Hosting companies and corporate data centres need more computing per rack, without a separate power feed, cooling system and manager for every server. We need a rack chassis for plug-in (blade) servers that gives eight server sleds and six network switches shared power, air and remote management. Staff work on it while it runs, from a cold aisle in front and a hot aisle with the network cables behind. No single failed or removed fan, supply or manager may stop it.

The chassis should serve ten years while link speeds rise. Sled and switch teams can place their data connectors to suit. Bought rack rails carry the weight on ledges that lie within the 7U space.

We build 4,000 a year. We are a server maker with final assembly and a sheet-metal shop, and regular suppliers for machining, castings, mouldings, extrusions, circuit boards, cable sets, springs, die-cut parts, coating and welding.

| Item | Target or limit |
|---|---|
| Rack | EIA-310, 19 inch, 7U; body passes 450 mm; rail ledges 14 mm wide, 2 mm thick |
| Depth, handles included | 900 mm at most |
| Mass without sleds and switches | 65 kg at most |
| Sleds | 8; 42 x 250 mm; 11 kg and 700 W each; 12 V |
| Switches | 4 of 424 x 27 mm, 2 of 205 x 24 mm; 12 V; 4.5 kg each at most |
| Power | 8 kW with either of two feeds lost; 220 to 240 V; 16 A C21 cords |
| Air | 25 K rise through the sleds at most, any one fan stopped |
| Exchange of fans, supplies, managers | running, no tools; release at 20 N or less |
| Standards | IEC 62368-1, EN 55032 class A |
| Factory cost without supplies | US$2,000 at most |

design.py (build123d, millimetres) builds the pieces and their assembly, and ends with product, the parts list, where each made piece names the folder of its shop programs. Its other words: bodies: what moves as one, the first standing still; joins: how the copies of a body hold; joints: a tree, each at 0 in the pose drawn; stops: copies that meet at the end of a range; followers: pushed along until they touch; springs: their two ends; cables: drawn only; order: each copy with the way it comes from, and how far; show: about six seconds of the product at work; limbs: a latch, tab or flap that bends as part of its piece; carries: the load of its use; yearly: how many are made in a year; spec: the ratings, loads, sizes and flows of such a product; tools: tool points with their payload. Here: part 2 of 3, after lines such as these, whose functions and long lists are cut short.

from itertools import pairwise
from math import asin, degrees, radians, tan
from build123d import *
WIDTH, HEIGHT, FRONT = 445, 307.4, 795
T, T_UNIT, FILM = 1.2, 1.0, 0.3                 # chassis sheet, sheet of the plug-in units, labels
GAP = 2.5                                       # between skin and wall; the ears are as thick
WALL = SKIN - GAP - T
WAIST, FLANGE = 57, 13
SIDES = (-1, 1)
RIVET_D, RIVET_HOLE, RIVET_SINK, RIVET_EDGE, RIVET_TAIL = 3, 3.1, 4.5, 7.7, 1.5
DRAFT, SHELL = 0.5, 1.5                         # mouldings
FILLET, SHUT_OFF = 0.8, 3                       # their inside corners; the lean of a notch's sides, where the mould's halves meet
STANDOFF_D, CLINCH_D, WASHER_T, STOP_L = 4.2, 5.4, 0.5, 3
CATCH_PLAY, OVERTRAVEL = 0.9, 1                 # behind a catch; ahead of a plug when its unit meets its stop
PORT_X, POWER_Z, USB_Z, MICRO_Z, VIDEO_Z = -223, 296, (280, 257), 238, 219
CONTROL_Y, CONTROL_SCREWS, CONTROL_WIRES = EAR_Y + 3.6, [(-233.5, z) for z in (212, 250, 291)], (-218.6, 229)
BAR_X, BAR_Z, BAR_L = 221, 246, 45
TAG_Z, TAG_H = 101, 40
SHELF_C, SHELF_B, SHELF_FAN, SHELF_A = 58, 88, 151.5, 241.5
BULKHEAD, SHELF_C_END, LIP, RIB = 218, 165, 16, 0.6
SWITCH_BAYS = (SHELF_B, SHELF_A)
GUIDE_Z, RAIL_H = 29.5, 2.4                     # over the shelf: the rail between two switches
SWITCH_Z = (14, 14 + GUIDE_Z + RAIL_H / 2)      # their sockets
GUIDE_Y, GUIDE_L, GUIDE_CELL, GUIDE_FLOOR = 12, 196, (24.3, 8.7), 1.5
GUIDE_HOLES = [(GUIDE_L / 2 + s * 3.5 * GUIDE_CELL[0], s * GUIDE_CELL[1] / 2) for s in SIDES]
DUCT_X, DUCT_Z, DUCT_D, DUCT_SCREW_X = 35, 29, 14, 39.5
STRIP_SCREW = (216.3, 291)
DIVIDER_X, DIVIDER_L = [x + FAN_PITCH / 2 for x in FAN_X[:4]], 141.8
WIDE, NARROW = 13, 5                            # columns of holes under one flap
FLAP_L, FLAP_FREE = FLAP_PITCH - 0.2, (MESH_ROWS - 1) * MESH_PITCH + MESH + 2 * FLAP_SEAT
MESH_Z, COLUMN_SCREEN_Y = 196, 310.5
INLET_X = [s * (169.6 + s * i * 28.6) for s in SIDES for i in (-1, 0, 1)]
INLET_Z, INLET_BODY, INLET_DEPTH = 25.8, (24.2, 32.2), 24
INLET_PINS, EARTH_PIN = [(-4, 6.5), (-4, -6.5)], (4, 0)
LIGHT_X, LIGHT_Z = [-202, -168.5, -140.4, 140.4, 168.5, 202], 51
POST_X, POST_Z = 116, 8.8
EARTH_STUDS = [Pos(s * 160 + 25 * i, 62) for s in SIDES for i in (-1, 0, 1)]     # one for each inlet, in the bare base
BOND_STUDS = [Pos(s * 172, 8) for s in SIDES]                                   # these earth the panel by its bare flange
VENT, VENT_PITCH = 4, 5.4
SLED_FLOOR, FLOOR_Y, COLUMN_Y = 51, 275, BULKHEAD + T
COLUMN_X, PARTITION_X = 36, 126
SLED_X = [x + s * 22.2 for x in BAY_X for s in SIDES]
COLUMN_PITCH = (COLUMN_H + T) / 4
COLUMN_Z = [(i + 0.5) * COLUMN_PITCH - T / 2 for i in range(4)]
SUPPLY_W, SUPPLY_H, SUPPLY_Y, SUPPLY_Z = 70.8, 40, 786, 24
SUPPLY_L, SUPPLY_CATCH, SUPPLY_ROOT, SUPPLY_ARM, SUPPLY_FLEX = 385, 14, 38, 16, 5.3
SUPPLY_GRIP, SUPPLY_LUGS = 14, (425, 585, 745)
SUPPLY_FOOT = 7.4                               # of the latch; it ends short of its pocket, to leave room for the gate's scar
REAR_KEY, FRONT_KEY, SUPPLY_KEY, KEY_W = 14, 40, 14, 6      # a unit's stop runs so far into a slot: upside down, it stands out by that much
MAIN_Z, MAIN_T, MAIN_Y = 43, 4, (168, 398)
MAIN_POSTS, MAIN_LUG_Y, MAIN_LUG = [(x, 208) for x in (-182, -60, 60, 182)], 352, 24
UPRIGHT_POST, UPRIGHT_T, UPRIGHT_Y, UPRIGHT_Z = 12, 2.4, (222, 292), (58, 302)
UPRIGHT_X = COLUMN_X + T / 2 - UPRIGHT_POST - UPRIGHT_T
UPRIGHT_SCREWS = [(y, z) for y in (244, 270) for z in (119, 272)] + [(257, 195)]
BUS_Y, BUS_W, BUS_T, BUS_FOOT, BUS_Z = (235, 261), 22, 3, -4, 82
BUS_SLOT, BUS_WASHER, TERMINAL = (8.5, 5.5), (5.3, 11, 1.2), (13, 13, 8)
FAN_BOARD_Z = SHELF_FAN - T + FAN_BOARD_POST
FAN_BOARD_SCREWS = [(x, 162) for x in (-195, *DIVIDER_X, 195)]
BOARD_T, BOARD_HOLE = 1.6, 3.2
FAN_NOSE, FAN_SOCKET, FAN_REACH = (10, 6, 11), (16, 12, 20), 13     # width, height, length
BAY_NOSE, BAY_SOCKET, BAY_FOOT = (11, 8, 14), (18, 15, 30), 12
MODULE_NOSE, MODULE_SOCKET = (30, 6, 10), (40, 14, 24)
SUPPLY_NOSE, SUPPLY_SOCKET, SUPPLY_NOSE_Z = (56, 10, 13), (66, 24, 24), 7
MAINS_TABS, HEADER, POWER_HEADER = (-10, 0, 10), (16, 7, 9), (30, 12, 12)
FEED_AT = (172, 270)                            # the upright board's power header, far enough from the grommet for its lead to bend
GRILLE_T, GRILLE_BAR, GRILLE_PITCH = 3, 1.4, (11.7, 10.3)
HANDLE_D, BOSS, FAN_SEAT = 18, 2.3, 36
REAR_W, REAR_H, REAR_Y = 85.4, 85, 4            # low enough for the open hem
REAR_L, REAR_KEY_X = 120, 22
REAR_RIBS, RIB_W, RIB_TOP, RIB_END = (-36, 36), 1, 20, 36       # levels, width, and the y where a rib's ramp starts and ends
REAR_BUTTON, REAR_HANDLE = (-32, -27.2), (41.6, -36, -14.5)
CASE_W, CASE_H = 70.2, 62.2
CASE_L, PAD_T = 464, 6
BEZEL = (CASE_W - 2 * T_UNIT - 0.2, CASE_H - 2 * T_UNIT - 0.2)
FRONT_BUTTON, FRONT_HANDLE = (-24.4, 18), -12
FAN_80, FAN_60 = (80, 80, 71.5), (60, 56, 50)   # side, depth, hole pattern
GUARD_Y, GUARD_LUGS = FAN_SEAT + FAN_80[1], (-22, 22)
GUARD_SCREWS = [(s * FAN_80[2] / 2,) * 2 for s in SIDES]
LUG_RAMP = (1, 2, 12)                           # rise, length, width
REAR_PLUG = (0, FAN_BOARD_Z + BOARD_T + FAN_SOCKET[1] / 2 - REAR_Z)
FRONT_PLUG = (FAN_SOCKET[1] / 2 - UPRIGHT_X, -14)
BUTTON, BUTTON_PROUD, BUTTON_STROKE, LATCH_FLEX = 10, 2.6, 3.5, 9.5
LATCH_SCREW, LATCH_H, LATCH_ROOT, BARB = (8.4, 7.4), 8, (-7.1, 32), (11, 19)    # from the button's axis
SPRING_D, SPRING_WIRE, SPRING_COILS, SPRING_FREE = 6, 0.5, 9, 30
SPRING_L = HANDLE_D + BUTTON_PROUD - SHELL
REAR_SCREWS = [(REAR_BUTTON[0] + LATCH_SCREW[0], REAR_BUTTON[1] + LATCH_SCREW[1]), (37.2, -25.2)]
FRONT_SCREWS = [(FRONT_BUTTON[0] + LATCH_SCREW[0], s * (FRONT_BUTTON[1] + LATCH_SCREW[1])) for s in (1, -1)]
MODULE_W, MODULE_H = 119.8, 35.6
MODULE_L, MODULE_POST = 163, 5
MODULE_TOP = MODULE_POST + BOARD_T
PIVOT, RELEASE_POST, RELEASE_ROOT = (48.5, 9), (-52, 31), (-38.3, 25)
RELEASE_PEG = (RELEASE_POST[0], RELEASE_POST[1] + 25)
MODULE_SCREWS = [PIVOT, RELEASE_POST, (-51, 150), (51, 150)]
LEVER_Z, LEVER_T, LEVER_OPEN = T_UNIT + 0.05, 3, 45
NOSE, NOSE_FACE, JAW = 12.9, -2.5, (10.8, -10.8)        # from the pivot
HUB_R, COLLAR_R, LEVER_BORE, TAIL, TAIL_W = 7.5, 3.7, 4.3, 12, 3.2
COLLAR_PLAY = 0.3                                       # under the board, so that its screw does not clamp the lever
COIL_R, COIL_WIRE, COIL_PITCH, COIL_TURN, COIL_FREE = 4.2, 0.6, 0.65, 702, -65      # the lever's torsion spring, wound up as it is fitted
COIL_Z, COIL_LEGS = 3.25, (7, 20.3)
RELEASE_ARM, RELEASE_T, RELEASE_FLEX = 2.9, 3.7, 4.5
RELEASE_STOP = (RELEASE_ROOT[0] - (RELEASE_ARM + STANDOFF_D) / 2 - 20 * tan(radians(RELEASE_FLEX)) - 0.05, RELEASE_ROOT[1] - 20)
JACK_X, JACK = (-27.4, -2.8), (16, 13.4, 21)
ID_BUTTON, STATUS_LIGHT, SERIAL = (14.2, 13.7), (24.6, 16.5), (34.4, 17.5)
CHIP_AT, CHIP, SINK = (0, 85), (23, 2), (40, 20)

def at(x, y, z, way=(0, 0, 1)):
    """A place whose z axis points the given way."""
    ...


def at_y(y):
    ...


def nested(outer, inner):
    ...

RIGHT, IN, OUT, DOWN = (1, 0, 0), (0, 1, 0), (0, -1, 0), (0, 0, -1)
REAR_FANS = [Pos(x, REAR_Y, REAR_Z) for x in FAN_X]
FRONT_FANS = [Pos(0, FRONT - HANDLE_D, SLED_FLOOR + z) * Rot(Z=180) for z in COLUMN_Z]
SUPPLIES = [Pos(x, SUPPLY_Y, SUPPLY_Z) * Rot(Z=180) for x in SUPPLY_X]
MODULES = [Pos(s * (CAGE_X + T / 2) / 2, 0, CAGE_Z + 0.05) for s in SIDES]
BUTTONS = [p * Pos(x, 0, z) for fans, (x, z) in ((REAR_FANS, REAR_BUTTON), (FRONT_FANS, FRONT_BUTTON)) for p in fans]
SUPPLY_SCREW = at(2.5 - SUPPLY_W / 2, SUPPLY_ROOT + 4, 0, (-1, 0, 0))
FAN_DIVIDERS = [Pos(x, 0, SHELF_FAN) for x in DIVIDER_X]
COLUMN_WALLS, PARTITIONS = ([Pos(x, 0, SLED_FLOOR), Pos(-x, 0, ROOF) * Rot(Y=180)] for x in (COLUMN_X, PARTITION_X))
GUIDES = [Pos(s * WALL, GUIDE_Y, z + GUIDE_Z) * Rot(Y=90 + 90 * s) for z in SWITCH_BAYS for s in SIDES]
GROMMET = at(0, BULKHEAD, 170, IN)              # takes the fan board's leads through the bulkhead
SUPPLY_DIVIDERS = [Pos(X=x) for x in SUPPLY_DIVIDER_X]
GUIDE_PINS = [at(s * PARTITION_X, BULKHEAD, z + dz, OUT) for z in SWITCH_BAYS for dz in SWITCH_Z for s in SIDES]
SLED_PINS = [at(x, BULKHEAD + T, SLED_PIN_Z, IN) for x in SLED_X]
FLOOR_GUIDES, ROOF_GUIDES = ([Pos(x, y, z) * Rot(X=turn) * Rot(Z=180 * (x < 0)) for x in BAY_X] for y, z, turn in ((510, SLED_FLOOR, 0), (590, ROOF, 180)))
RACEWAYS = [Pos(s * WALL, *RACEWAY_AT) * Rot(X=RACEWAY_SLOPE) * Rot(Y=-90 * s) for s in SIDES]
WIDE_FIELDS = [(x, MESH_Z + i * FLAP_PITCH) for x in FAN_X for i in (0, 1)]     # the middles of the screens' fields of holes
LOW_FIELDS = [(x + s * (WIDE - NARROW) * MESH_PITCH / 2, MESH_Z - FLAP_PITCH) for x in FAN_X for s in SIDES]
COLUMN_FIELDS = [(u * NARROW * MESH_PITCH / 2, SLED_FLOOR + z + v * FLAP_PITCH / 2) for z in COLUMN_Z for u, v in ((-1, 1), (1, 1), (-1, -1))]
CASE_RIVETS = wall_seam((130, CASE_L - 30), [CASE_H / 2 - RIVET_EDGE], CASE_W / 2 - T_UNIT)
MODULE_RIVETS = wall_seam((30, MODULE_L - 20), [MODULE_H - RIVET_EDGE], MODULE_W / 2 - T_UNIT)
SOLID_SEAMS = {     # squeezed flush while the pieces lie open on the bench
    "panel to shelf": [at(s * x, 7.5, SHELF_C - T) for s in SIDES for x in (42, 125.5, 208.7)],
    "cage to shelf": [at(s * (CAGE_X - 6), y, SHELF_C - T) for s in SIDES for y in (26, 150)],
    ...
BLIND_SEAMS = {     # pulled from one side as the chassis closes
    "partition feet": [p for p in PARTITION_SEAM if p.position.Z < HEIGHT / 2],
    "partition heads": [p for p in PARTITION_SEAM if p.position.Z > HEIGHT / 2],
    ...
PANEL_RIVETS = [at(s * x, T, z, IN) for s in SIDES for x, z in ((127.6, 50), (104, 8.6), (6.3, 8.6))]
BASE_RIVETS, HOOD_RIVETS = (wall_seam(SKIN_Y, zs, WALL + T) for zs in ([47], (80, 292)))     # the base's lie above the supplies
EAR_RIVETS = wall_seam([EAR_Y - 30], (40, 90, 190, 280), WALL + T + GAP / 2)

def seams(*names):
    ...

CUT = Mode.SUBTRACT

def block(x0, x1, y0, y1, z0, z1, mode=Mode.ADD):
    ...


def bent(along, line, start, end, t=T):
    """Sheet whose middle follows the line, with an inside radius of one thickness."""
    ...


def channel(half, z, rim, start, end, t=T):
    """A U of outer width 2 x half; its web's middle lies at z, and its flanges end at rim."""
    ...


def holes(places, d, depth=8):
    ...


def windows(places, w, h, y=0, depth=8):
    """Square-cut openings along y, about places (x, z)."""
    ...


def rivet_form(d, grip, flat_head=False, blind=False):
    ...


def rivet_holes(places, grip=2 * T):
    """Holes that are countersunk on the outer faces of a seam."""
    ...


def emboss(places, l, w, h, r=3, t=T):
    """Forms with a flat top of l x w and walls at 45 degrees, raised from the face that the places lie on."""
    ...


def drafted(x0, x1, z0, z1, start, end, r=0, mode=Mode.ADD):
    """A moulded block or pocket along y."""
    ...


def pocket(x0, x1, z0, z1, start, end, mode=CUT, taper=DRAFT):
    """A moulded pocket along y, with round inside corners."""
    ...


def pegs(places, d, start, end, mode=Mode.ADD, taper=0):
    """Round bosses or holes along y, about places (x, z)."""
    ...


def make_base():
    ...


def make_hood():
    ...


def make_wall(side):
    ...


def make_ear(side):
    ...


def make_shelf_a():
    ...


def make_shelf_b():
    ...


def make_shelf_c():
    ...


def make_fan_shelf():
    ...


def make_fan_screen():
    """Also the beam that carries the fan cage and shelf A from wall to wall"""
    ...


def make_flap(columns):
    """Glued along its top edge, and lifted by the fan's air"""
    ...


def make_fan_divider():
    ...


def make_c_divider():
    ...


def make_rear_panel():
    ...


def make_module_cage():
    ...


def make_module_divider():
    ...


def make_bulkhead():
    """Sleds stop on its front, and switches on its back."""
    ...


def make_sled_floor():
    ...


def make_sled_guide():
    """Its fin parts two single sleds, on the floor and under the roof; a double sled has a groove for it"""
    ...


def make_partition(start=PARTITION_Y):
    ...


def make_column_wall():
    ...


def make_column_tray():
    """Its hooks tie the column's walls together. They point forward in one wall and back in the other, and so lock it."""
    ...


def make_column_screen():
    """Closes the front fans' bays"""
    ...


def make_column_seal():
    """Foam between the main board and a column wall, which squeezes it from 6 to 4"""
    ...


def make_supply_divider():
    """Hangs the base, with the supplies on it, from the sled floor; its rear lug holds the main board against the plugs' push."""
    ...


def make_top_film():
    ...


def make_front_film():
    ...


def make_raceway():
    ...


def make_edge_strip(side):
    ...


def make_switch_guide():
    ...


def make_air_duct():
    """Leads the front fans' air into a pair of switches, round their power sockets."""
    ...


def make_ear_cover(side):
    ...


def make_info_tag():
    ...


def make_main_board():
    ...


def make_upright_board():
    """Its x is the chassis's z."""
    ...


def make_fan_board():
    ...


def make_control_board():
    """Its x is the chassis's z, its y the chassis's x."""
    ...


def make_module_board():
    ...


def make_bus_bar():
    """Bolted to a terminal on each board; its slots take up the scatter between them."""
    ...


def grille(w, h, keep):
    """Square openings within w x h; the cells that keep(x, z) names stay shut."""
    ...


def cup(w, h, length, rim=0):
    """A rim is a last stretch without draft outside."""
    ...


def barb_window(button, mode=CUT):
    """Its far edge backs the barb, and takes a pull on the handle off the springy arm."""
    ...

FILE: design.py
def lug_windows(side, mode=CUT):
    """Each lies in a springy tongue between two slits"""
    for z in GUARD_LUGS:
        block(0, side * REAR_W, GUARD_Y - 0.1, GUARD_Y + T_UNIT + 0.1, z - 5.2, z + 5.2, mode)
        for s in SIDES:
            block(side * 30, side * REAR_W, GUARD_Y - 16, REAR_L, z + s * 8, z + s * 9.6, mode)

def lug_ramps(mode=CUT):
    """The guard's lugs spread the tongues on these"""
    x, (rise, length, width) = REAR_W / 2 - SHELL, LUG_RAMP
    with BuildSketch(*[Plane.XY.offset(z) for z in GUARD_LUGS]) as wedges:
        Polygon((rise - x, REAR_L - 2 * length), (x - rise, REAR_L - 2 * length), (x + rise, REAR_L), (-x - rise, REAR_L), align=None)
    extrude(wedges.sketch, width / 2, both=True, mode=mode)


def key_slot(mode=CUT):
    """Takes the bay's stop, and widens toward its mouth"""
    half = KEY_W / 2 + REAR_KEY * tan(radians(SHUT_OFF))
    pocket(REAR_KEY_X - half, REAR_KEY_X + half, -REAR_H, 6 - REAR_H / 2, REAR_L, REAR_L - REAR_KEY, mode, SHUT_OFF)


def make_rear_fan_housing():
    half = [(REAR_W / 2, GRILLE_T), (REAR_W / 2, RIB_TOP), (REAR_W / 2 - SHELL, RIB_END)]
    with BuildPart() as housing:
        with BuildSketch(*[Plane.XY.offset(z) for z in REAR_RIBS]):     # ribs take up the sides' draft, and centre the catch's end in the bay
            Polygon(*half, *[(-x, y) for x, y in half[::-1]], align=None)
        extrude(amount=RIB_W / 2, both=True)
        cup(REAR_W, REAR_H, REAR_L)
        grille(79, 79, lambda x, z: -41 < z < -11 and (x < -23 or x > 35))
        pegs([REAR_BUTTON], 3.2, 0, GRILLE_T, CUT)
        pegs(REAR_SCREWS, 4.6, 0, GRILLE_T)
        pegs(REAR_SCREWS, 2.4, 0, GRILLE_T, CUT)
        barb_window(REAR_BUTTON)
        key_slot()
        lug_ramps()
        for s in SIDES:
            lug_windows(s)
    return housing.part


def handle_fittings(button, screws):
    windows([button], BUTTON + 0.5, BUTTON + 0.5, -HANDLE_D, 2 * SHELL)
    pegs(screws, 1.8, 0, -11.5, CUT, DRAFT)


def rear_finger_room(mode=CUT):
    pocket(-21.3, 34.6, -REAR_H, REAR_H, 0, 3 - HANDLE_D, mode, SHUT_OFF)


def make_rear_fan_handle():
    (x, low, high), face = REAR_HANDLE, SHELL - HANDLE_D
    (u, v), (_, middle) = REAR_SCREWS
    with BuildPart() as handle:
        drafted(-x, x, low, high, 0, -HANDLE_D, 1)
        pocket(SHELL - x, u - BOSS, low + SHELL, high - SHELL, 0, face)
        pocket(u - BOSS - 3, -22.7, low + SHELL, v - BOSS, 0, face)
        rear_finger_room()
        for z0, z1 in ((low + SHELL, middle - BOSS), (middle + BOSS, high - SHELL)):
            pocket(36, x - SHELL, z0, z1, 0, face)
        windows([(-15.6 + 11.1 * i, middle) for i in range(5)], 9.4, 10, -HANDLE_D, 6 + 2 * FILLET)
        block(-27.5, -25.5, -HANDLE_D, 0.5 - HANDLE_D, high - 4, high, CUT)
        handle_fittings(REAR_BUTTON, REAR_SCREWS)
    return handle.part


def make_front_fan_bezel():
    w, h = BEZEL
    with BuildPart() as bezel:
        cup(w, h, FAN_SEAT, 3)
        for s in SIDES:     # barbs that snap into the case
            with BuildSketch(Plane.XY.offset(-16)):
                Polygon(*[(s * (w / 2 - 1), FAN_SEAT - 3), (s * (w / 2 + 0.8), FAN_SEAT - 3), (s * (w / 2 + 0.8), FAN_SEAT - 2.4),
                          (s * (w / 2 - 0.2), FAN_SEAT), (s * (w / 2 - 1), FAN_SEAT)][::s], align=None)
            extrude(amount=12)
        grille(w - 4.4, h - 4.4, lambda x, z: x < FRONT_HANDLE)
        pegs([FRONT_BUTTON], 3.2, 0, GRILLE_T, CUT)
        pegs(FRONT_SCREWS, 2.4, 0, GRILLE_T, CUT)
        barb_window(FRONT_BUTTON)
    return bezel.part


def front_finger_room(mode=CUT):
    pocket(FRONT_HANDLE - 4, CASE_W / 2, -20, 8, 0, 4 - HANDLE_D, mode, SHUT_OFF)


def make_front_fan_handle():
    x, z, (u, v) = -CASE_W / 2, CASE_H / 2, FRONT_SCREWS[0]
    with BuildPart() as handle:
        drafted(x, FRONT_HANDLE, -z, z, 0, -HANDLE_D, 1)
        pocket(x + SHELL, u - BOSS, SHELL - z, z - SHELL, 0, SHELL - HANDLE_D)
        pocket(u - BOSS - 3, FRONT_HANDLE - SHELL, BOSS - v, v - BOSS, 0, SHELL - HANDLE_D)
        front_finger_room()
        handle_fittings(FRONT_BUTTON, FRONT_SCREWS)
    return handle.part


def make_fan_button():
    top, shoulder, b = -HANDLE_D - BUTTON_PROUD, SHELL - HANDLE_D, BUTTON / 2
    with BuildPart() as button:
        drafted(-b, b, -b, b, shoulder, top, 1)
        block(-b, b, shoulder, shoulder + SHELL, -b - 1, b + 1)
        drafted(SHELL - b, b - SHELL, SHELL - b, b - SHELL, shoulder + SHELL, top + SHELL, 1, CUT)
        with BuildSketch():     # stem, with a shoulder that ends the stroke
            Polygon((0, top + 1), (2.25, top + 1), (2.1, -BUTTON_STROKE), (1.45, -BUTTON_STROKE), (1.35, 6.5), (0.5, 7.5), (0, 7.5), align=None)
        revolve(axis=Axis.Y)
    return button.part


def make_fan_latch():
    """A foot and a stiff post carry a springy arm with a barb; the button's stem wedges the arm aside"""
    (x, root), (hook, ramp), y = LATCH_ROOT, BARB, GRILLE_T
    with BuildPart() as latch:
        with BuildSketch(Plane.XY.offset(-LATCH_H / 2)):
            Polygon((5.6, y), (11.2, y), (11.2, root + 3), (x - 0.7, root + 3), (x - 0.7, ramp), (-9.6, ramp),
                    (-12.4, hook + 1), (-12.4, hook), (x - 0.7, hook), (x - 0.7, hook - 0.6), (-3.4, hook - 0.6), (2.3, 6.4), (3.1, 7.6), (-2.6, hook + 1.6),
                    (x + 0.7, hook + 1.6), (x + 0.7, root), (7.4, root), (7.4, y + 2.5), (5.6, y + 2.5), align=None)
        extrude(amount=LATCH_H, taper=DRAFT)
        with BuildSketch(Plane.XY.offset(LATCH_H / 2 - 1)):
            with Locations((LATCH_SCREW[0], y + 1.25)):
                Rectangle(5.4, 2.4)
        extrude(amount=6.7, taper=DRAFT)
        pegs([LATCH_SCREW], 2.4, y, y + 3, CUT)
    return latch.part

def make_button_spring():
    with BuildPart() as spring:
        with BuildSketch():
            Circle(SPRING_D / 2)
            Circle(SPRING_D / 2 - SPRING_WIRE, mode=CUT)
        extrude(amount=SPRING_L)
    return spring.part


def make_fan_guard():
    """Carries the fan and the plug, and keeps fingers from the blades"""
    w, h = REAR_W / 2 - SHELL - 0.2, REAR_H / 2 - SHELL - 0.3
    with BuildPart() as guard:
        block(-w, w, 0, T_UNIT, -h, h)
        windows([(REAR_KEY_X, -h)], KEY_W, 3)
        for z in GUARD_LUGS:
            block(-w - 0.95, w + 0.95, 0, T_UNIT, z - 5, z + 5)
        cells = [(12.6 * (i - 2.5), 12.6 * (j - 2.5)) for i in range(6) for j in range(6)]
        windows([(x, z) for x, z in cells if (abs(x) > 10 or z > -25) and abs(x) + abs(z) < 60], 11.4, 11.4)
        pegs(GUARD_SCREWS, 5.2, 0, T_UNIT, CUT)
        windows([REAR_PLUG], FAN_NOSE[0], FAN_NOSE[1])
    return guard.part


def make_front_fan_case():
    x, z = FRONT_PLUG
    low = (T_UNIT - CASE_H) / 2
    with BuildPart() as case:
        channel(CASE_W / 2, low, CASE_H / 2, 0, CASE_L - 4, T_UNIT)
        bent("x", [(CASE_L - 8, low), (CASE_L - T_UNIT / 2, low), (CASE_L - T_UNIT / 2, z + 10)], x - 9, x + 9, T_UNIT)
        windows([FRONT_PLUG], FAN_NOSE[1], FAN_NOSE[0], CASE_L)
        emboss([at(s * 24, FAN_SEAT + FAN_60[1] + 3.6, low + T_UNIT / 2) for s in SIDES], 3, 3, 2, t=T_UNIT)   # stops behind the fan
        barb_window(FRONT_BUTTON)
        block(-CASE_W, 0, CASE_L - 4 - FRONT_KEY, CASE_L, -KEY_W / 2, KEY_W / 2, CUT)      # takes the bay's stop
        block(-CASE_W, CASE_W, FAN_SEAT - 3.1, FAN_SEAT + 0.5, -16.3, -3.7, CUT)
        rivet_holes(CASE_RIVETS, 2 * T_UNIT)
    return case.part


def make_front_fan_lid():
    w, z = CASE_W / 2 - T_UNIT, CASE_H / 2
    with BuildPart() as lid:
        channel(w, z - T_UNIT / 2, z - FLANGE, FAN_SEAT + 15, CASE_L - 4, T_UNIT)
        block(3.5 - w, w - 3.5, 0, FAN_SEAT + 15, z - T_UNIT, z)
        rivet_holes(CASE_RIVETS, 2 * T_UNIT)
    return lid.part


def make_fan_pad():
    """Foam that centres a front fan and keeps its air from turning back"""
    with BuildPart() as pad:
        with BuildSketch():
            RectangleRounded(58, 12, 1)
        extrude(amount=PAD_T)
    return pad.part


# ======================================================== the latch of a supply
def make_supply_latch():
    """A springy arm with a barb, screwed into the supply's side; its tab stands out in front."""
    x, y, root = -SUPPLY_W / 2, SUPPLY_CATCH, SUPPLY_ROOT
    with BuildPart() as latch:
        with BuildSketch():
            Polygon((x + 2.5, -2), (x + 5.4, -2), (x + 5.4, root), (x + 6.2, root), (x + 6.2, root + SUPPLY_FOOT), (x + 2.5, root + SUPPLY_FOOT),
                    (x + 2.5, y + 9), (x - 1.5, y + 1), (x - 1.5, y), (x + 2.5, y), align=None)
        extrude(amount=SUPPLY_ARM / 2, taper=DRAFT)
        with BuildSketch():
            with Locations((x + 4.5, -SUPPLY_GRIP)):
                Rectangle(4.4, SUPPLY_GRIP - 0.8, align=(Align.CENTER, Align.MIN))
        extrude(amount=9, taper=DRAFT)
        mirror(about=Plane.XY)
        holes([SUPPLY_SCREW], 3.2, 12)
    return latch.part


# ======================================================== management modules
def make_module_tray():
    low, x = T_UNIT / 2, MODULE_W / 2
    with BuildPart() as tray:
        channel(x, low, MODULE_H, 19, MODULE_L, T_UNIT)
        block(3.5 - x, x - 3.5, 0, 20, 0, T_UNIT)
        for start, end in ((-29, -13), (32, 41)):       # stops for the lever's grip and its tail
            block(start - 2, end + 2, 0, 3.5, 0, T_UNIT, CUT)
            bent("x", [(5, low), (low, low), (low, MODULE_POST - 0.1)], start, end, T_UNIT)
        block(-38, -31, 0, 5, 0, T_UNIT, CUT)           # lets the lever's tooth in
        holes([at(u, v, 0) for u, v in (*MODULE_SCREWS, RELEASE_STOP)], STANDOFF_D)
        holes([at(*RELEASE_PEG, 0)], 3.2)
        rivet_holes(MODULE_RIVETS, 2 * T_UNIT)
    return tray.part


def make_module_cover():
    x, top = MODULE_W / 2 - T_UNIT, MODULE_H - T_UNIT / 2
    columns = [5.55 * (i - 9.5) for i in range(20)]
    vents = [(u, z) for i, u in enumerate(columns) for z, shut in ((26.2, ()), (20.4, range(3, 18)), (14.6, range(3, 17)), (8.8, range(3, 14))) if i not in shut]
    with BuildPart() as cover:
        channel(x, top, MODULE_H - FLANGE, 5, MODULE_L, T_UNIT)
        bent("x", [(8, top), (T_UNIT / 2, top), (T_UNIT / 2, MODULE_POST)], 2.7 - x, x - 2.7, T_UNIT)
        block(-x, x, 0, T_UNIT, MODULE_POST, MODULE_H - 4.5)
        windows(vents, VENT + 0.2, VENT + 0.2)
        windows([(u, 33.4) for u in columns], VENT + 0.2, 6, depth=6)
        windows([(u, MODULE_TOP + JACK[1] / 2) for u in JACK_X], JACK[0] + 0.4, JACK[1] + 0.4)
        windows([SERIAL], 8.4, 3.6)
        pegs([ID_BUTTON], 5.4, 0, T_UNIT, CUT)
        pegs([STATUS_LIGHT], 3.3, 0, T_UNIT, CUT)
        rivet_holes(MODULE_RIVETS, 2 * T_UNIT)
    return cover.part


def make_module_lever():
    """The bay wall's edge lies between its nose, which draws the module home, and its jaw, which pushes it out."""
    x, y = PIVOT
    u, v = x + JAW[0], y + JAW[1]
    tail = 180 - LEVER_OPEN + degrees(asin((y - 1.55 * T_UNIT - TAIL_W / 2) / TAIL))
    with BuildPart() as lever:
        with BuildSketch(Plane.XY.offset(LEVER_Z)):
            Polygon((x + HUB_R, y), (x - 4, y), (x - 4, 1.5), (x - 5.5, 0), (-30.5, 0), (-30.5, 4.2), (-34, 4.2), (-36.2, 1.9), (-36.2, 1.2), (-34.5, 1.2),
                    (-34.5, -5), (-31, -10), (-22, -10), (-18, -6), (x + 4, -6), (u + 0.3, v - 0.6), (u, v + 0.5), (x + HUB_R, 0.5), align=None)
            with Locations((u, v)):
                Circle(0.7)
            with Locations(PIVOT):
                Circle(HUB_R)
                Polygon((0, NOSE_FACE), (NOSE - 0.4, NOSE_FACE), (NOSE, NOSE_FACE + 0.4), (NOSE, 0), (3.5, 6), (0, 6), align=None)
                SlotCenterPoint((TAIL / 2, 0), (TAIL, 0), TAIL_W, rotation=tail)      # the tail ends the swing
        extrude(amount=LEVER_T, taper=3 * DRAFT)
        with BuildSketch(Plane.XY.offset(COIL_Z - COIL_WIRE / 2)):      # a pocket for the spring and its short leg
            with Locations(PIVOT):
                Circle(COIL_R + 1.1)
            with Locations((x + COIL_R + COIL_WIRE / 2, y)):
                Rectangle(1.6, COIL_LEGS[0] + 1, align=(Align.MAX, Align.MAX))
        extrude(amount=LEVER_T, mode=CUT)
        with BuildSketch(Plane.XY.offset(COIL_Z - COIL_WIRE / 2)):      # a collar fills the room under the board
            with Locations(PIVOT):
                Circle(COLLAR_R)
        extrude(amount=MODULE_POST - COLLAR_PLAY - COIL_Z + COIL_WIRE / 2, taper=3 * DRAFT)
        holes([at(x, y, LEVER_Z)], LEVER_BORE)
    return lever.part


def coil_path():
    """About the lever's pivot: the short leg lies in the lever, and the long one bears on the tray's side."""
    coil = Helix(COIL_PITCH, COIL_PITCH * COIL_TURN / 360, COIL_R, mode=Mode.PRIVATE)
    return coil @ 0 - Vector(0, COIL_LEGS[0]), coil, coil @ 1 + Vector(0, COIL_LEGS[1]).rotate(Axis.Z, COIL_TURN)


def make_lever_spring():
    """Throws the lever open when the release is pressed"""
    start, coil, end = coil_path()
    with BuildPart() as spring:
        with BuildLine() as wire:
            Line(start, coil @ 0)
            add(coil)
            Line(coil @ 1, end)
        with BuildSketch(Plane(start, z_dir=IN)):
            Circle(COIL_WIRE / 2)
        sweep(path=wire.wire(), transition=Transition.TRANSFORMED)
    return spring.part


def make_module_release():
    """A foot round the board's standoff, a springy arm, and a tab whose hook keeps the lever shut."""
    (u, v), (x, root), arm = RELEASE_POST, RELEASE_ROOT, RELEASE_ARM / 2
    with BuildPart() as release:
        with BuildSketch(Plane.XY.offset(T_UNIT)):
            Polygon((-57.8, root), (x - arm, root), (x - arm, 1), (-54.5, 1), (-54.5, -4), (-51, -9), (-40, -9), (-36.6, -4),
                    (-34.8, 0.2), (-34.8, 1), (x + arm, 1), (x + arm, root + 4), (u + 5, root + 4), (u + 5, RELEASE_PEG[1] + 5), (-57.8, RELEASE_PEG[1] + 5), align=None)
            with Locations(RELEASE_POST):
                Circle(STANDOFF_D / 2 + 0.1, mode=CUT)
        extrude(amount=RELEASE_T, taper=DRAFT)
        with BuildSketch(Plane.XY.offset(T_UNIT + RELEASE_T)):  # collars under the board
            with Locations(RELEASE_POST, RELEASE_PEG):
                Circle(3.8)
                Circle(STANDOFF_D / 2 + 0.1, mode=CUT)
        extrude(amount=MODULE_POST - T_UNIT - RELEASE_T)
        with BuildSketch(Plane.XY.offset(T_UNIT)):              # a peg in the tray keeps the foot from turning
            with Locations(RELEASE_PEG):
                Circle(1.5)
        extrude(amount=-T_UNIT)
    return release.part


def make_heat_sink():
    side, h = SINK
    with BuildPart() as sink:
        with BuildSketch(Plane.XZ):
            Rectangle(side, 3, align=(Align.CENTER, Align.MIN))
            with GridLocations((side - 1.2) / 9, 0, 10, 1):
                Rectangle(1.2, h, align=(Align.CENTER, Align.MIN))
        extrude(amount=side / 2, both=True)
    return sink.part


# ======================================================== bought parts: outer sizes only
def turned(*profile):
    with BuildPart() as part:
        with BuildSketch(Plane.XZ):
            Polygon(*profile, align=None)
        revolve(axis=Axis.Z)
    return part.part


def make_screw(d, length, head, high, point=0):
    tip = [(0, -length), (0.1 * d, -length), (d / 2, point * d - length)] if point else [(0, -length), (d / 2, -length)]
    with BuildPart() as screw:
        add(turned(*tip, (d / 2, 0), (head / 2, 0), (head / 2, 0.55 * high), (0.33 * head, high), (0, high)))
        with BuildSketch(Plane.XY.offset(high)):
            Rectangle(0.5 * head, 0.13 * head)
            Rectangle(0.13 * head, 0.5 * head)
        extrude(amount=-0.5 * high, mode=CUT)
    return screw.part


def make_cap_screw(d, length, head, key):
    with BuildPart() as screw:
        add(turned((0, -length), (d / 2, -length), (d / 2, 0), (head / 2, 0), (head / 2, 0.9 * d), (0.45 * head, d), (0, d)))
        with BuildSketch(Plane.XY.offset(d)):
            RegularPolygon(key / 2, 6, major_radius=False)
        extrude(amount=-0.55 * d, mode=CUT)
    return screw.part


def make_standoff(length):
    return turned((1.5, 0), (STANDOFF_D / 2, 0), (STANDOFF_D / 2, length), (1.5, length))


def make_guide_pin():
    return turned((0, 8), (1.5, 8), (1.5, 0), (3, 0), (3, 20), (1, 25), (0, 25))


def make_grommet():
    return turned((7, -1.5), (12, -1.5), (12, 0), (10, 0), (10, T), (12, T), (12, T + 1.5), (7, T + 1.5))


def make_inlet_light():
    return turned((0, -6), (1.3, -6), (1.9, -T), (1.5, -T), (1.5, 0), (1.9, 0), (1.5, 1), (0, 1.5))


def make_cover_screw():
    return turned((0, -10), (0.3, -10), (1.5, -8), (1.5, -1.6), (3, -0.1), (0, -0.1))


def make_clinch_nut(d, shank, body, high):
    return turned((d / 2, -0.9), (shank / 2, -0.9), (shank / 2, 0), (body / 2, 0), (body / 2, high), (d / 2, high))


def make_blind_rivet(grip):
    r = RIVET_D / 2
    return turned((0, -grip - 2), (2.2, -grip - 2), (2.2, -grip), (r, -grip), (r, 0), (3, 0), (2.5, 0.9), (0, 0.9))


def make_power_terminal():
    with BuildPart() as terminal:
        add(make_block(*TERMINAL))
        holes([Pos(Z=TERMINAL[2])], 5, 14)
    return terminal.part


def make_gasket():
    """Hangs from the rear panel's flange, and is squeezed from 6 to 4.5 by the bare top of a management module"""
    with BuildPart() as gasket:
        with BuildSketch(Plane.YZ):
            Trapezoid(8, 6, 65, align=(Align.CENTER, Align.MIN), rotation=180)
        extrude(amount=MODULE_W / 2 - 0.5, both=True)
    return gasket.part


def make_washer(bore, d, t):
    return turned((bore / 2, 0), (d / 2, 0), (d / 2, t), (bore / 2, t))


def make_nut():
    with BuildPart() as nut:
        with BuildSketch():
            RegularPolygon(3.5, 6, major_radius=False)
            Circle(2, mode=CUT)
        extrude(amount=3.2)
    return nut.part


def make_earth_lug():
    with BuildPart() as lug:
        pegs([(0, 0)], 8, 0, 0.8)
        block(0, 7, 0, 0.8, -2, 2)
        block(7, 11.5, 0, 4, -2.5, 2.5)
        pegs([(0, 0)], 4.3, 0, 0.8, CUT)
    return lug.part


def make_socket(size, nose, lead, foot=0, tabs=()):
    """A blind-mate socket with a funnel; its mouth faces -y, and a foot lifts it off its board."""
    (w, h, length), (u, v, depth) = size, nose
    with BuildPart() as socket:
        block(-w / 2, w / 2, 0, length, -h / 2 - foot, h / 2)
        block(-u / 2 - 0.15, u / 2 + 0.15, 0, depth, -v / 2 - 0.15, v / 2 + 0.15, CUT)
        chamfer(socket.faces().sort_by(Axis.Y)[0].inner_wires()[0].edges(), lead)
        for x in tabs:
            block(x - 3, x + 3, length, length + 8, h / 2 - 4, h / 2 - 3.2)
    return socket.part


def plug_nose(nose, y, x=0, z=0):
    u, v, depth = nose
    with BuildPart(mode=Mode.PRIVATE) as tip:
        block(x - u / 2, x + u / 2, y, y + depth + 1, z - v / 2, z + v / 2)
        chamfer(tip.faces().sort_by(Axis.Y)[-1].edges(), 1)
    add(tip.part)


def make_fan_plug():
    u, v, _ = FAN_NOSE
    with BuildPart() as plug:
        block(-7, 7, 0, FAN_REACH - 1, -4.5, 4.5)
        plug_nose(FAN_NOSE, FAN_REACH - 1)
        block(0.1 - u / 2, u / 2 - 0.1, -T_UNIT, 0, 0.1 - v / 2, v / 2 - 0.1)
        with BuildSketch():     # barbs behind the sheet
            Polygon((-u / 2 - 0.4, -T_UNIT), (0.5 - u / 2, -2.5), (u / 2 - 0.5, -2.5), (u / 2 + 0.4, -T_UNIT), align=None)
        extrude(amount=v / 2 - 1, both=True)
    return plug.part


def make_module_plug():
    with BuildPart() as plug:
        block(-19, 19, -18, -1, -6, 6)
        plug_nose(MODULE_NOSE, -1)
    return plug.part


def make_fan_frame(side, depth, pattern, bore):
    """Its outlet lies at y = 0."""
    with BuildPart() as frame:
        with BuildSketch(at_y(0)):
            RectangleRounded(side, side, 4)
            Circle(side / 2 - 1.5, mode=CUT)
            with GridLocations(pattern, pattern, 2, 2):
                Circle(2.15, mode=CUT)
        extrude(amount=-depth)
        with BuildSketch(at_y(0)):
            Circle(side / 4)
            for angle in (45, 135):
                Rectangle(side - 2, 2, rotation=angle)
            Circle(bore / 2, mode=CUT)
        extrude(amount=-10)
    return frame.part


def make_fan_rotor(side, depth, _):
    with BuildPart() as rotor:
        pegs([(0, 0)], side / 2, 11, depth - 4)
        pegs([(0, 0)], 3.9, 0.5, 11)
        for y, pitch in ((0.36 * depth, 30), (0.72 * depth, 38)):
            with Locations(*[Pos(Y=y) * Rot(Y=72 * i + pitch) * Pos(X=0.33 * side) * Rot(X=pitch) for i in range(5)]):
                Box(0.24 * side, 1.2, 0.3 * side)
    return rotor.part


def make_inlet():
    """IEC 60320 C22: a recess of 29 x 21 with two cut corners."""
    w, h = INLET_BODY
    with BuildPart() as inlet:
        block(-13.8, 13.8, -3, 0, -18, 18)
        block(-w / 2, w / 2, 0, INLET_DEPTH, -h / 2, h / 2)
        with BuildSketch():     # barbs behind the panel
            Polygon((-w / 2 - 0.7, T), (w / 2 + 0.7, T), (w / 2, 6), (-w / 2, 6), align=None)
        extrude(amount=5, both=True)
        with BuildSketch(at_y(-3)) as recess:
            Polygon((-10.5, -14.5), (4, -14.5), (10.5, -8), (10.5, 8), (4, 14.5), (-10.5, 14.5), align=None)
            fillet(recess.vertices(), 2)
        extrude(amount=-21, mode=CUT)
        windows([*INLET_PINS, EARTH_PIN], 2, 6, INLET_DEPTH, 20)
    return inlet.part


def make_inlet_pin(tip):
    with BuildPart() as pin:
        block(-1, 1, tip, INLET_DEPTH + 8, -3, 3)
        chamfer(pin.faces().sort_by(Axis.Y)[0].edges(), 0.6)
    return pin.part


def make_supply_body():
    x, z, arm = SUPPLY_W / 2, SUPPLY_H / 2, SUPPLY_ARM / 2 + 0.1
    with BuildPart() as body:
        block(-x, x, 8, SUPPLY_L, -z, z)
        plug_nose(SUPPLY_NOSE, SUPPLY_L, z=SUPPLY_NOSE_Z)
        block(-x, 10 - x, 8, SUPPLY_ROOT, -arm, arm, CUT)
        block(-x, 6.2 - x, SUPPLY_ROOT, SUPPLY_ROOT + 8.1, -arm, arm, CUT)
        holes([SUPPLY_SCREW], 3, 24)
        block(-KEY_W / 2, KEY_W / 2, SUPPLY_L - SUPPLY_KEY, SUPPLY_L, -z, 5 - z, CUT)     # takes the bay's stop
        for level in (-z, z - 2.5):     # the two plates that it is pulled by
            with BuildSketch(Plane.XY.offset(level)):
                Polygon((-x, 8), (-x, -4), (10 - x, -SUPPLY_GRIP), (x - 10, -SUPPLY_GRIP), (x, -4), (x, 8), align=None)
            extrude(amount=2.5)
    return body.part


def make_supply_face():
    x, z, arm = SUPPLY_W / 2, SUPPLY_H / 2 - 2.5, SUPPLY_ARM / 2 + 0.1
    with BuildPart() as face:
        block(-x, x, 0, 8, -z, z)
        windows([(11 * i - 14, 10.5 * j) for i in range(4) for j in (-1, 0, 1)], 9.6, 9.1, 0, 14)
        block(-x, 10 - x, 0, 8, -arm, arm, CUT)
    return face.part


def make_jack():
    """RJ45, latch up: 11.9 x 6.8 with latch slots of 6.3 and 4.06."""
    w, h, length = JACK
    with BuildPart() as jack:
        block(-w / 2, w / 2, 0, length, 0, h)
        block(-5.95, 5.95, 0, 8.8, 2, 8.8, CUT)
        block(-3.15, 3.15, 0, 11.2, 2, 10.4, CUT)
        block(-2.03, 2.03, 0, 11.2, 8, 12.2, CUT)
        block(-3.15, 3.15, 2.4, 11.2, 8, 12.2, CUT)
    return jack.part


def make_dust_plug():
    with BuildPart() as plug:
        block(-6.3, 6.3, -2.5, 0, 0.5, 11)
        block(-5.95, 5.95, 0, 8, 2, 8.8)
    return plug.part


def make_port(w, h, length, foot=0):
    """A metal-shelled socket with a tongue; its mouth faces -y."""
    with BuildPart() as port:
        block(-w / 2, w / 2, 0, length, -h / 2, h / 2)
        block(0.4 - w / 2, w / 2 - 0.4, 0, 0.7 * length, 0.4 - h / 2, h / 2 - 0.4, CUT)
        block(1.2 - w / 2, w / 2 - 1.2, 1, length, -0.2 * h, 0.05 * h)
        if foot:
            block(-w / 2, w / 2, 2.5, length, -foot, -h / 2)
    return port.part


def make_switch_body(length, foot):
    with BuildPart() as body:
        block(-3.5, 3.5, 0, length, -foot, 3.5)
        pegs([(0, 0)], 3.1, 0, 3.5, CUT)
    return body.part


def make_switch_cap(square):
    with BuildPart() as cap:
        block(-4, 4, -3.5, -1, -4, 4) if square else pegs([(0, 0)], 5, -4.5, -1)
        pegs([(0, 0)], 3, -1, 3)
    return cap.part


def make_status_light():
    with BuildPart() as light:
        block(-2.3, 2.3, 2.2, 8, MODULE_TOP - STATUS_LIGHT[1], 2.3)
        pegs([(0, 0)], 3, -1, 2.2)
        fillet(light.faces().sort_by(Axis.Y)[0].edges(), 1.2)
    return light.part


def make_light_bar():
    with BuildPart() as bar:
        block(-1.5, 1.5, -2, 0, -BAR_L / 2, BAR_L / 2)
        block(-3.5, 3.5, -7, -2, -BAR_L / 2 - 3, BAR_L / 2 + 3)
    return bar.part


def make_block(w, l, h):
    with BuildPart() as part:
        block(-w / 2, w / 2, -l / 2, l / 2, 0, h)
    return part.part


def copies(piece, places):
    return [place * piece for place in places]


# ======================================================== where the smaller pieces go
UPRIGHT = Pos(X=UPRIGHT_X + UPRIGHT_T) * Rot(Y=-90)
CONTROL = Location(Plane((0, CONTROL_Y - BOARD_T, 0), x_dir=(0, 0, 1), z_dir=IN))
MAIN_TOP, FAN_BOARD_TOP = MAIN_Z + MAIN_T, FAN_BOARD_Z + BOARD_T
REAR_PLUGS = nested(REAR_FANS, [Pos(REAR_PLUG[0], GUARD_Y + T_UNIT, REAR_PLUG[1])])

FRONT_PLUGS = nested(FRONT_FANS, [Pos(FRONT_PLUG[0], CASE_L, FRONT_PLUG[1]) * Rot(Y=90)])
FAN_SOCKETS = nested(REAR_PLUGS + FRONT_PLUGS, [Pos(Y=FAN_REACH + OVERTRAVEL)])
MODULE_PLUGS = nested(MODULES, [Pos(0, MAIN_Y[0] - 2, MODULE_TOP + 6)])
MODULE_SOCKETS = nested(MODULE_PLUGS, [Pos(Y=OVERTRAVEL)])
SUPPLY_SOCKETS = nested(SUPPLIES, [Pos(0, SUPPLY_L + 1 + OVERTRAVEL, SUPPLY_NOSE_Z) * Rot(Y=180)])
SLED_SOCKETS = [Pos(x, 258, MAIN_TOP + BAY_FOOT + BAY_SOCKET[1] / 2) * Rot(Z=180) for x in SLED_X]
C_SOCKETS = [Pos(s * 108, 182, MAIN_TOP + BAY_FOOT + BAY_SOCKET[1] / 2) for s in SIDES]
SWITCH_SOCKETS = [Pos(UPRIGHT_X - BAY_SOCKET[1] / 2, BULKHEAD - 14, z + dz) * Rot(Y=-90) for z in SWITCH_BAYS for dz in SWITCH_Z]
POWER_HEADERS = [Pos(0, 172, FAN_BOARD_TOP), UPRIGHT * Pos(*FEED_AT, UPRIGHT_T)]
TERMINALS = [Pos(BUS_FOOT, y, MAIN_TOP) for y in BUS_Y] + [UPRIGHT * Pos(BUS_Z, y, UPRIGHT_T) for y in BUS_Y]
HEADERS = [UPRIGHT * Pos(104, 258, UPRIGHT_T), Pos(-24, 246, MAIN_TOP),
           *[Pos(s * 209, 244, MAIN_TOP) * Rot(Z=90) for s in SIDES], *[Pos(s * 170, 176, MAIN_TOP) for s in SIDES]]
FLAT_CABLE = (-206, 266), (265, -233.5)     # its sockets on the main board and on the control board
EARTH_LUGS = nested(EARTH_STUDS, [Pos(Z=T + WASHER_T) * Rot(Z=90) * Rot(X=90)])
EARTH_SEATS = nested(EARTH_STUDS, [Pos(Z=T + WASHER_T + 0.8)]) + nested(BOND_STUDS, [Pos(Z=2 * T)])
TOOTHED_WASHERS = [at(s * POST_X, 0, POST_Z, OUT) for s in SIDES] + nested(EARTH_STUDS, [Pos(Z=T)]) + EARTH_SEATS
WIDE_FLAPS, LOW_FLAPS, COLUMN_FLAPS = ([Pos(x, y, z + (FLAP_L - FLAP_FREE) / 2) * Rot(X=90) for x, z in fields]
                                       for fields, y in ((WIDE_FIELDS, DIVIDER_L), (LOW_FIELDS, DIVIDER_L), (COLUMN_FIELDS, COLUMN_SCREEN_Y)))
COILS = nested(MODULES, [Pos(*PIVOT, COIL_Z)])
INLETS = [Pos(x, 0, INLET_Z) for x in INLET_X]
REAR_FAN_SEATS = nested(REAR_FANS, [Pos(Y=FAN_SEAT)])
FRONT_FAN_SEATS = nested(FRONT_FANS, [Pos(Y=FAN_SEAT + FAN_60[1]) * Rot(Z=180)])
HANDLE_SCREWS = [fan * at(x, GRILLE_T + rise, z, IN) for fans, screws in ((REAR_FANS, REAR_SCREWS), (FRONT_FANS, FRONT_SCREWS))
                 for fan in fans for (x, z), rise in zip(screws, (2.45, 0))]
BOARD_SCREWS = ([UPRIGHT * at(z, y, UPRIGHT_T) for y, z in UPRIGHT_SCREWS] + [at(x, y, FAN_BOARD_TOP) for x, y in FAN_BOARD_SCREWS]
                + nested(MODULES, [at(x, y, MODULE_TOP) for x, y in MODULE_SCREWS]))
GUIDE_RIVETS = nested(GUIDES, [at(-T, y, z, (-1, 0, 0)) for y, z in GUIDE_HOLES])
TRIM_SCREWS = ([at(s * DUCT_SCREW_X, BULKHEAD - 2, z + GUIDE_Z, OUT) for z in SWITCH_BAYS for s in SIDES]
               + [at(s * STRIP_SCREW[0], -2, STRIP_SCREW[1], OUT) for s in SIDES])
BUS_SEATS = nested(TERMINALS, [Pos(Z=TERMINAL[2] + BUS_T)])
POWER_BUTTON = Pos(PORT_X, FRONT - 3.5, POWER_Z) * Rot(Z=180)
ID_BUTTONS = nested(MODULES, [Pos(ID_BUTTON[0], 2.5, ID_BUTTON[1])])
PORT_L = FRONT - CONTROL_Y - 0.2

if __name__ == "__main__":
    assembly = Compound(children=[
        make_base(),  # Base-1
        make_hood(),  # Hood-1
        make_wall(-1),  # Wall A-1
        make_wall(1),  # Wall B-1
        make_ear(-1),  # Right ear-1
        make_ear(1),  # Left ear-1
        make_shelf_a(),  # Shelf A-1
        make_shelf_b(),  # Shelf B-1
        make_shelf_c(),  # Shelf C-1
        make_fan_shelf(),  # Fan shelf-1
        *copies(make_fan_divider(), FAN_DIVIDERS),  # Fan divider
        make_fan_screen(),  # Fan screen-1
        *copies(make_flap(WIDE), WIDE_FLAPS),  # Wide flap
        *copies(make_flap(NARROW), LOW_FLAPS + COLUMN_FLAPS),  # Narrow flap
        make_c_divider(),  # C divider-1
        make_rear_panel(),  # Rear panel-1
        make_module_cage(),  # Module cage-1
        make_module_divider(),  # Module divider-1
        *copies(make_gasket(), [Pos(p.position.X, 7.5, SHELF_C - 2 * T) for p in MODULES]),  # Module gasket
        make_bulkhead(),  # Bulkhead-1
        make_sled_floor(),  # Sled floor-1
        *copies(make_sled_guide(), FLOOR_GUIDES + ROOF_GUIDES),  # Sled guide
        *copies(make_partition(), PARTITIONS),  # Partition
        *copies(make_column_wall(), COLUMN_WALLS),  # Column wall
        *copies(make_column_tray(), [Pos(Z=SLED_FLOOR + z + COLUMN_PITCH / 2) for z in COLUMN_Z[:3]]),  # Column tray
        make_column_screen(),  # Column screen-1
        *copies(make_column_seal(), [Pos(s * (COLUMN_X + 6.5), COLUMN_Y + 28, MAIN_TOP) for s in SIDES]),  # Column seal
        *copies(make_supply_divider(), SUPPLY_DIVIDERS),  # Supply divider
        Pos(0, 515, HEIGHT) * make_top_film(),  # Top film-1
        Pos(0, FRONT - FILM, 46.5) * Rot(X=-90) * make_front_film(),  # Front film-1
        *copies(make_raceway(), RACEWAYS),  # Raceway
        make_edge_strip(-1),  # Edge strip A-1
        make_edge_strip(1),  # Edge strip B-1
        *copies(make_switch_guide(), GUIDES),  # Switch guide
        *copies(make_air_duct(), [Pos(0, BULKHEAD, z + GUIDE_Z) for z in SWITCH_BAYS]),  # Air duct
        *copies(make_guide_pin(), GUIDE_PINS + SLED_PINS),  # Guide pin
        GROMMET * make_grommet(),  # Grommet-1
        make_ear_cover(-1),  # Right ear cover-1
        make_ear_cover(1),  # Left ear cover-1
        Pos(0.7 - WALL, FRONT, TAG_Z) * make_info_tag(),  # Info tag-1
        Pos(BAR_X, FRONT, BAR_Z) * make_light_bar(),  # Light bar-1
        CONTROL * make_control_board(),  # Control board-1
        *copies(make_port(13.4, 6, PORT_L), [Pos(PORT_X, FRONT - 0.2, z) * Rot(0, 90, 180) for z in USB_Z]),  # USB port
        Pos(PORT_X, FRONT - 0.2, MICRO_Z) * Rot(0, 90, 180) * make_port(8, 3.2, PORT_L),  # Service port-1
        Pos(PORT_X, FRONT - 0.2, VIDEO_Z) * Rot(0, 90, 180) * make_port(8.6, 5.8, PORT_L),  # Video port-1
        POWER_BUTTON * make_switch_body(FRONT - 3.5 - CONTROL_Y, 3.5),  # Power switch-1
        POWER_BUTTON * make_switch_cap(True),  # Power button-1
        *copies(make_inlet(), INLETS),  # Inlet
        *copies(make_inlet_pin(5), nested(INLETS, [Pos(x, 0, z) for x, z in INLET_PINS])),  # Inlet pin
        *copies(make_inlet_pin(2), nested(INLETS, [Pos(EARTH_PIN[0], 0, EARTH_PIN[1])])),  # Inlet earth pin
        *copies(make_inlet_light(), [at(x, 0, LIGHT_Z - 1, OUT) for x in LIGHT_X]),  # Inlet light
        *copies(make_cap_screw(4, 10, 7, 3), [at(s * POST_X, -WASHER_T, POST_Z, OUT) for s in SIDES]),  # Earth screw
        *copies(turned((0, 0), (2, 0), (2, 7.5), (1.55, 8), (0, 8)), EARTH_STUDS + BOND_STUDS),  # Earth stud
        *copies(make_washer(4.3, 8, WASHER_T), TOOTHED_WASHERS),  # Toothed washer
        *copies(make_earth_lug(), EARTH_LUGS),  # Earth lug
        *copies(make_nut(), nested(EARTH_SEATS, [Pos(Z=WASHER_T) * Rot(Z=30)])),  # Earth nut
        Pos(Z=MAIN_Z) * make_main_board(),  # Main board-1
        UPRIGHT * make_upright_board(),  # Upright board-1
        Pos(Z=FAN_BOARD_Z) * make_fan_board(),  # Fan board-1
        *copies(make_power_terminal(), TERMINALS),  # Power terminal
        *copies(make_bus_bar(), [Pos(Y=y) for y in BUS_Y]),  # Bus bar
        *copies(make_socket(FAN_SOCKET, FAN_NOSE, 2), FAN_SOCKETS),  # Fan socket
        *copies(make_socket(BAY_SOCKET, BAY_NOSE, 2), SWITCH_SOCKETS),  # Bay socket
        *copies(make_socket(BAY_SOCKET, BAY_NOSE, 2, BAY_FOOT), SLED_SOCKETS + C_SOCKETS),  # Raised socket
        *copies(make_socket(MODULE_SOCKET, MODULE_NOSE, 3, MAIN_Z - MODULE_PLUGS[0].position.Z - 7), nested(MODULE_SOCKETS, [Rot(Y=180)])),  # Module socket
        *copies(make_socket(SUPPLY_SOCKET, SUPPLY_NOSE, 3, tabs=MAINS_TABS), SUPPLY_SOCKETS),  # Supply socket
        *copies(make_block(*POWER_HEADER), POWER_HEADERS),  # Power header
        *copies(make_block(*HEADER), HEADERS),  # Cable header
        *copies(make_rear_fan_housing(), REAR_FANS),  # Rear fan housing
        *copies(make_rear_fan_handle(), REAR_FANS),  # Rear fan handle
        *copies(make_fan_frame(*FAN_80, 10), REAR_FAN_SEATS),  # Rear fan
        *copies(turned((2, 0), (5, 0), (5, 10), (2, 10)), nested(REAR_FAN_SEATS, [Rot(X=-90)])),  # Rear fan bearing
        *copies(make_fan_rotor(*FAN_80), REAR_FAN_SEATS),  # Rear fan rotor
        *copies(make_fan_guard(), nested(REAR_FANS, [Pos(Y=GUARD_Y)])),  # Fan guard
        *copies(make_front_fan_case(), FRONT_FANS),  # Front fan case
        *copies(make_front_fan_lid(), FRONT_FANS),  # Front fan lid
        *copies(make_front_fan_bezel(), FRONT_FANS),  # Front fan bezel
        *copies(make_front_fan_handle(), FRONT_FANS),  # Front fan handle
        *copies(make_fan_frame(*FAN_60, 4), FRONT_FAN_SEATS),  # Front fan
        *copies(make_fan_rotor(*FAN_60), FRONT_FAN_SEATS),  # Front fan rotor
        *copies(make_fan_pad(), nested(FRONT_FANS, [Pos(s * (CASE_W / 2 - T_UNIT), FAN_SEAT + 7.5, 0) * Rot(Y=-90 * s) for s in SIDES])),  # Fan pad
        *copies(make_fan_button(), BUTTONS),  # Fan button
        *copies(make_fan_latch(), BUTTONS),  # Fan latch
        *copies(make_button_spring(), nested(BUTTONS, [Rot(X=90)])),  # Button spring
        *copies(make_fan_plug(), REAR_PLUGS + FRONT_PLUGS),  # Fan plug
        *copies(make_supply_body(), SUPPLIES),  # Power supply
        *copies(make_supply_face(), SUPPLIES),  # Supply face
        *copies(make_supply_latch(), SUPPLIES),  # Supply latch
        *copies(make_module_tray(), MODULES),  # Module tray
        *copies(make_module_cover(), MODULES),  # Module cover
        *copies(make_module_lever(), MODULES),  # Module lever
        *copies(make_lever_spring(), COILS),  # Lever spring
        *copies(make_module_release(), MODULES),  # Module release
        *copies(make_module_board(), nested(MODULES, [Pos(Z=MODULE_POST)])),  # Module board
        *copies(make_block(CHIP[0], CHIP[0], CHIP[1]), nested(MODULES, [Pos(*CHIP_AT, MODULE_TOP)])),  # Controller chip
        *copies(make_heat_sink(), nested(MODULES, [Pos(*CHIP_AT, MODULE_TOP + CHIP[1])])),  # Heat sink
        *copies(make_module_plug(), MODULE_PLUGS),  # Module plug
        *copies(make_jack(), nested(MODULES, [Pos(x, 0, MODULE_TOP) for x in JACK_X])),  # Network jack
        *copies(make_dust_plug(), nested(MODULES, [Pos(JACK_X[1], 0, MODULE_TOP)])),  # Dust plug
        *copies(make_port(8, 3.2, 8, SERIAL[1] - MODULE_TOP), nested(MODULES, [Pos(SERIAL[0], 0, SERIAL[1])])),  # Serial port
        *copies(make_status_light(), nested(MODULES, [Pos(STATUS_LIGHT[0], 0, STATUS_LIGHT[1])])),  # Status light
        *copies(make_switch_body(7, ID_BUTTON[1] - MODULE_TOP), ID_BUTTONS),  # ID switch
        *copies(make_switch_cap(False), ID_BUTTONS),  # ID button
        *copies(rivet_form(RIVET_D, 2 * T), seams(*SOLID_SEAMS)),  # Rivet
        *copies(rivet_form(RIVET_D, 2 * T, blind=True), seams(*BLIND_SEAMS)),  # Blind rivet
        *copies(rivet_form(RIVET_D, 2 * T), PANEL_RIVETS),  # Panel rivet

        *copies(rivet_form(RIVET_D, 2 * T, True, True), BASE_RIVETS + HOOD_RIVETS),  # Skin rivet
        *copies(rivet_form(RIVET_D, 2 * T + GAP), EAR_RIVETS),  # Ear rivet
        *copies(rivet_form(RIVET_D, 2 * T_UNIT, blind=True), nested(FRONT_FANS, CASE_RIVETS) + nested(MODULES, MODULE_RIVETS)),  # Unit rivet
        *copies(make_blind_rivet(T + GUIDE_FLOOR), GUIDE_RIVETS),  # Guide rivet
        *copies(make_standoff(MAIN_Z), [at(x, y, 0) for x, y in MAIN_POSTS]),  # Main standoff
        *copies(make_standoff(UPRIGHT_POST), [UPRIGHT * at(z, y, -UPRIGHT_POST) for y, z in UPRIGHT_SCREWS]),  # Upright standoff
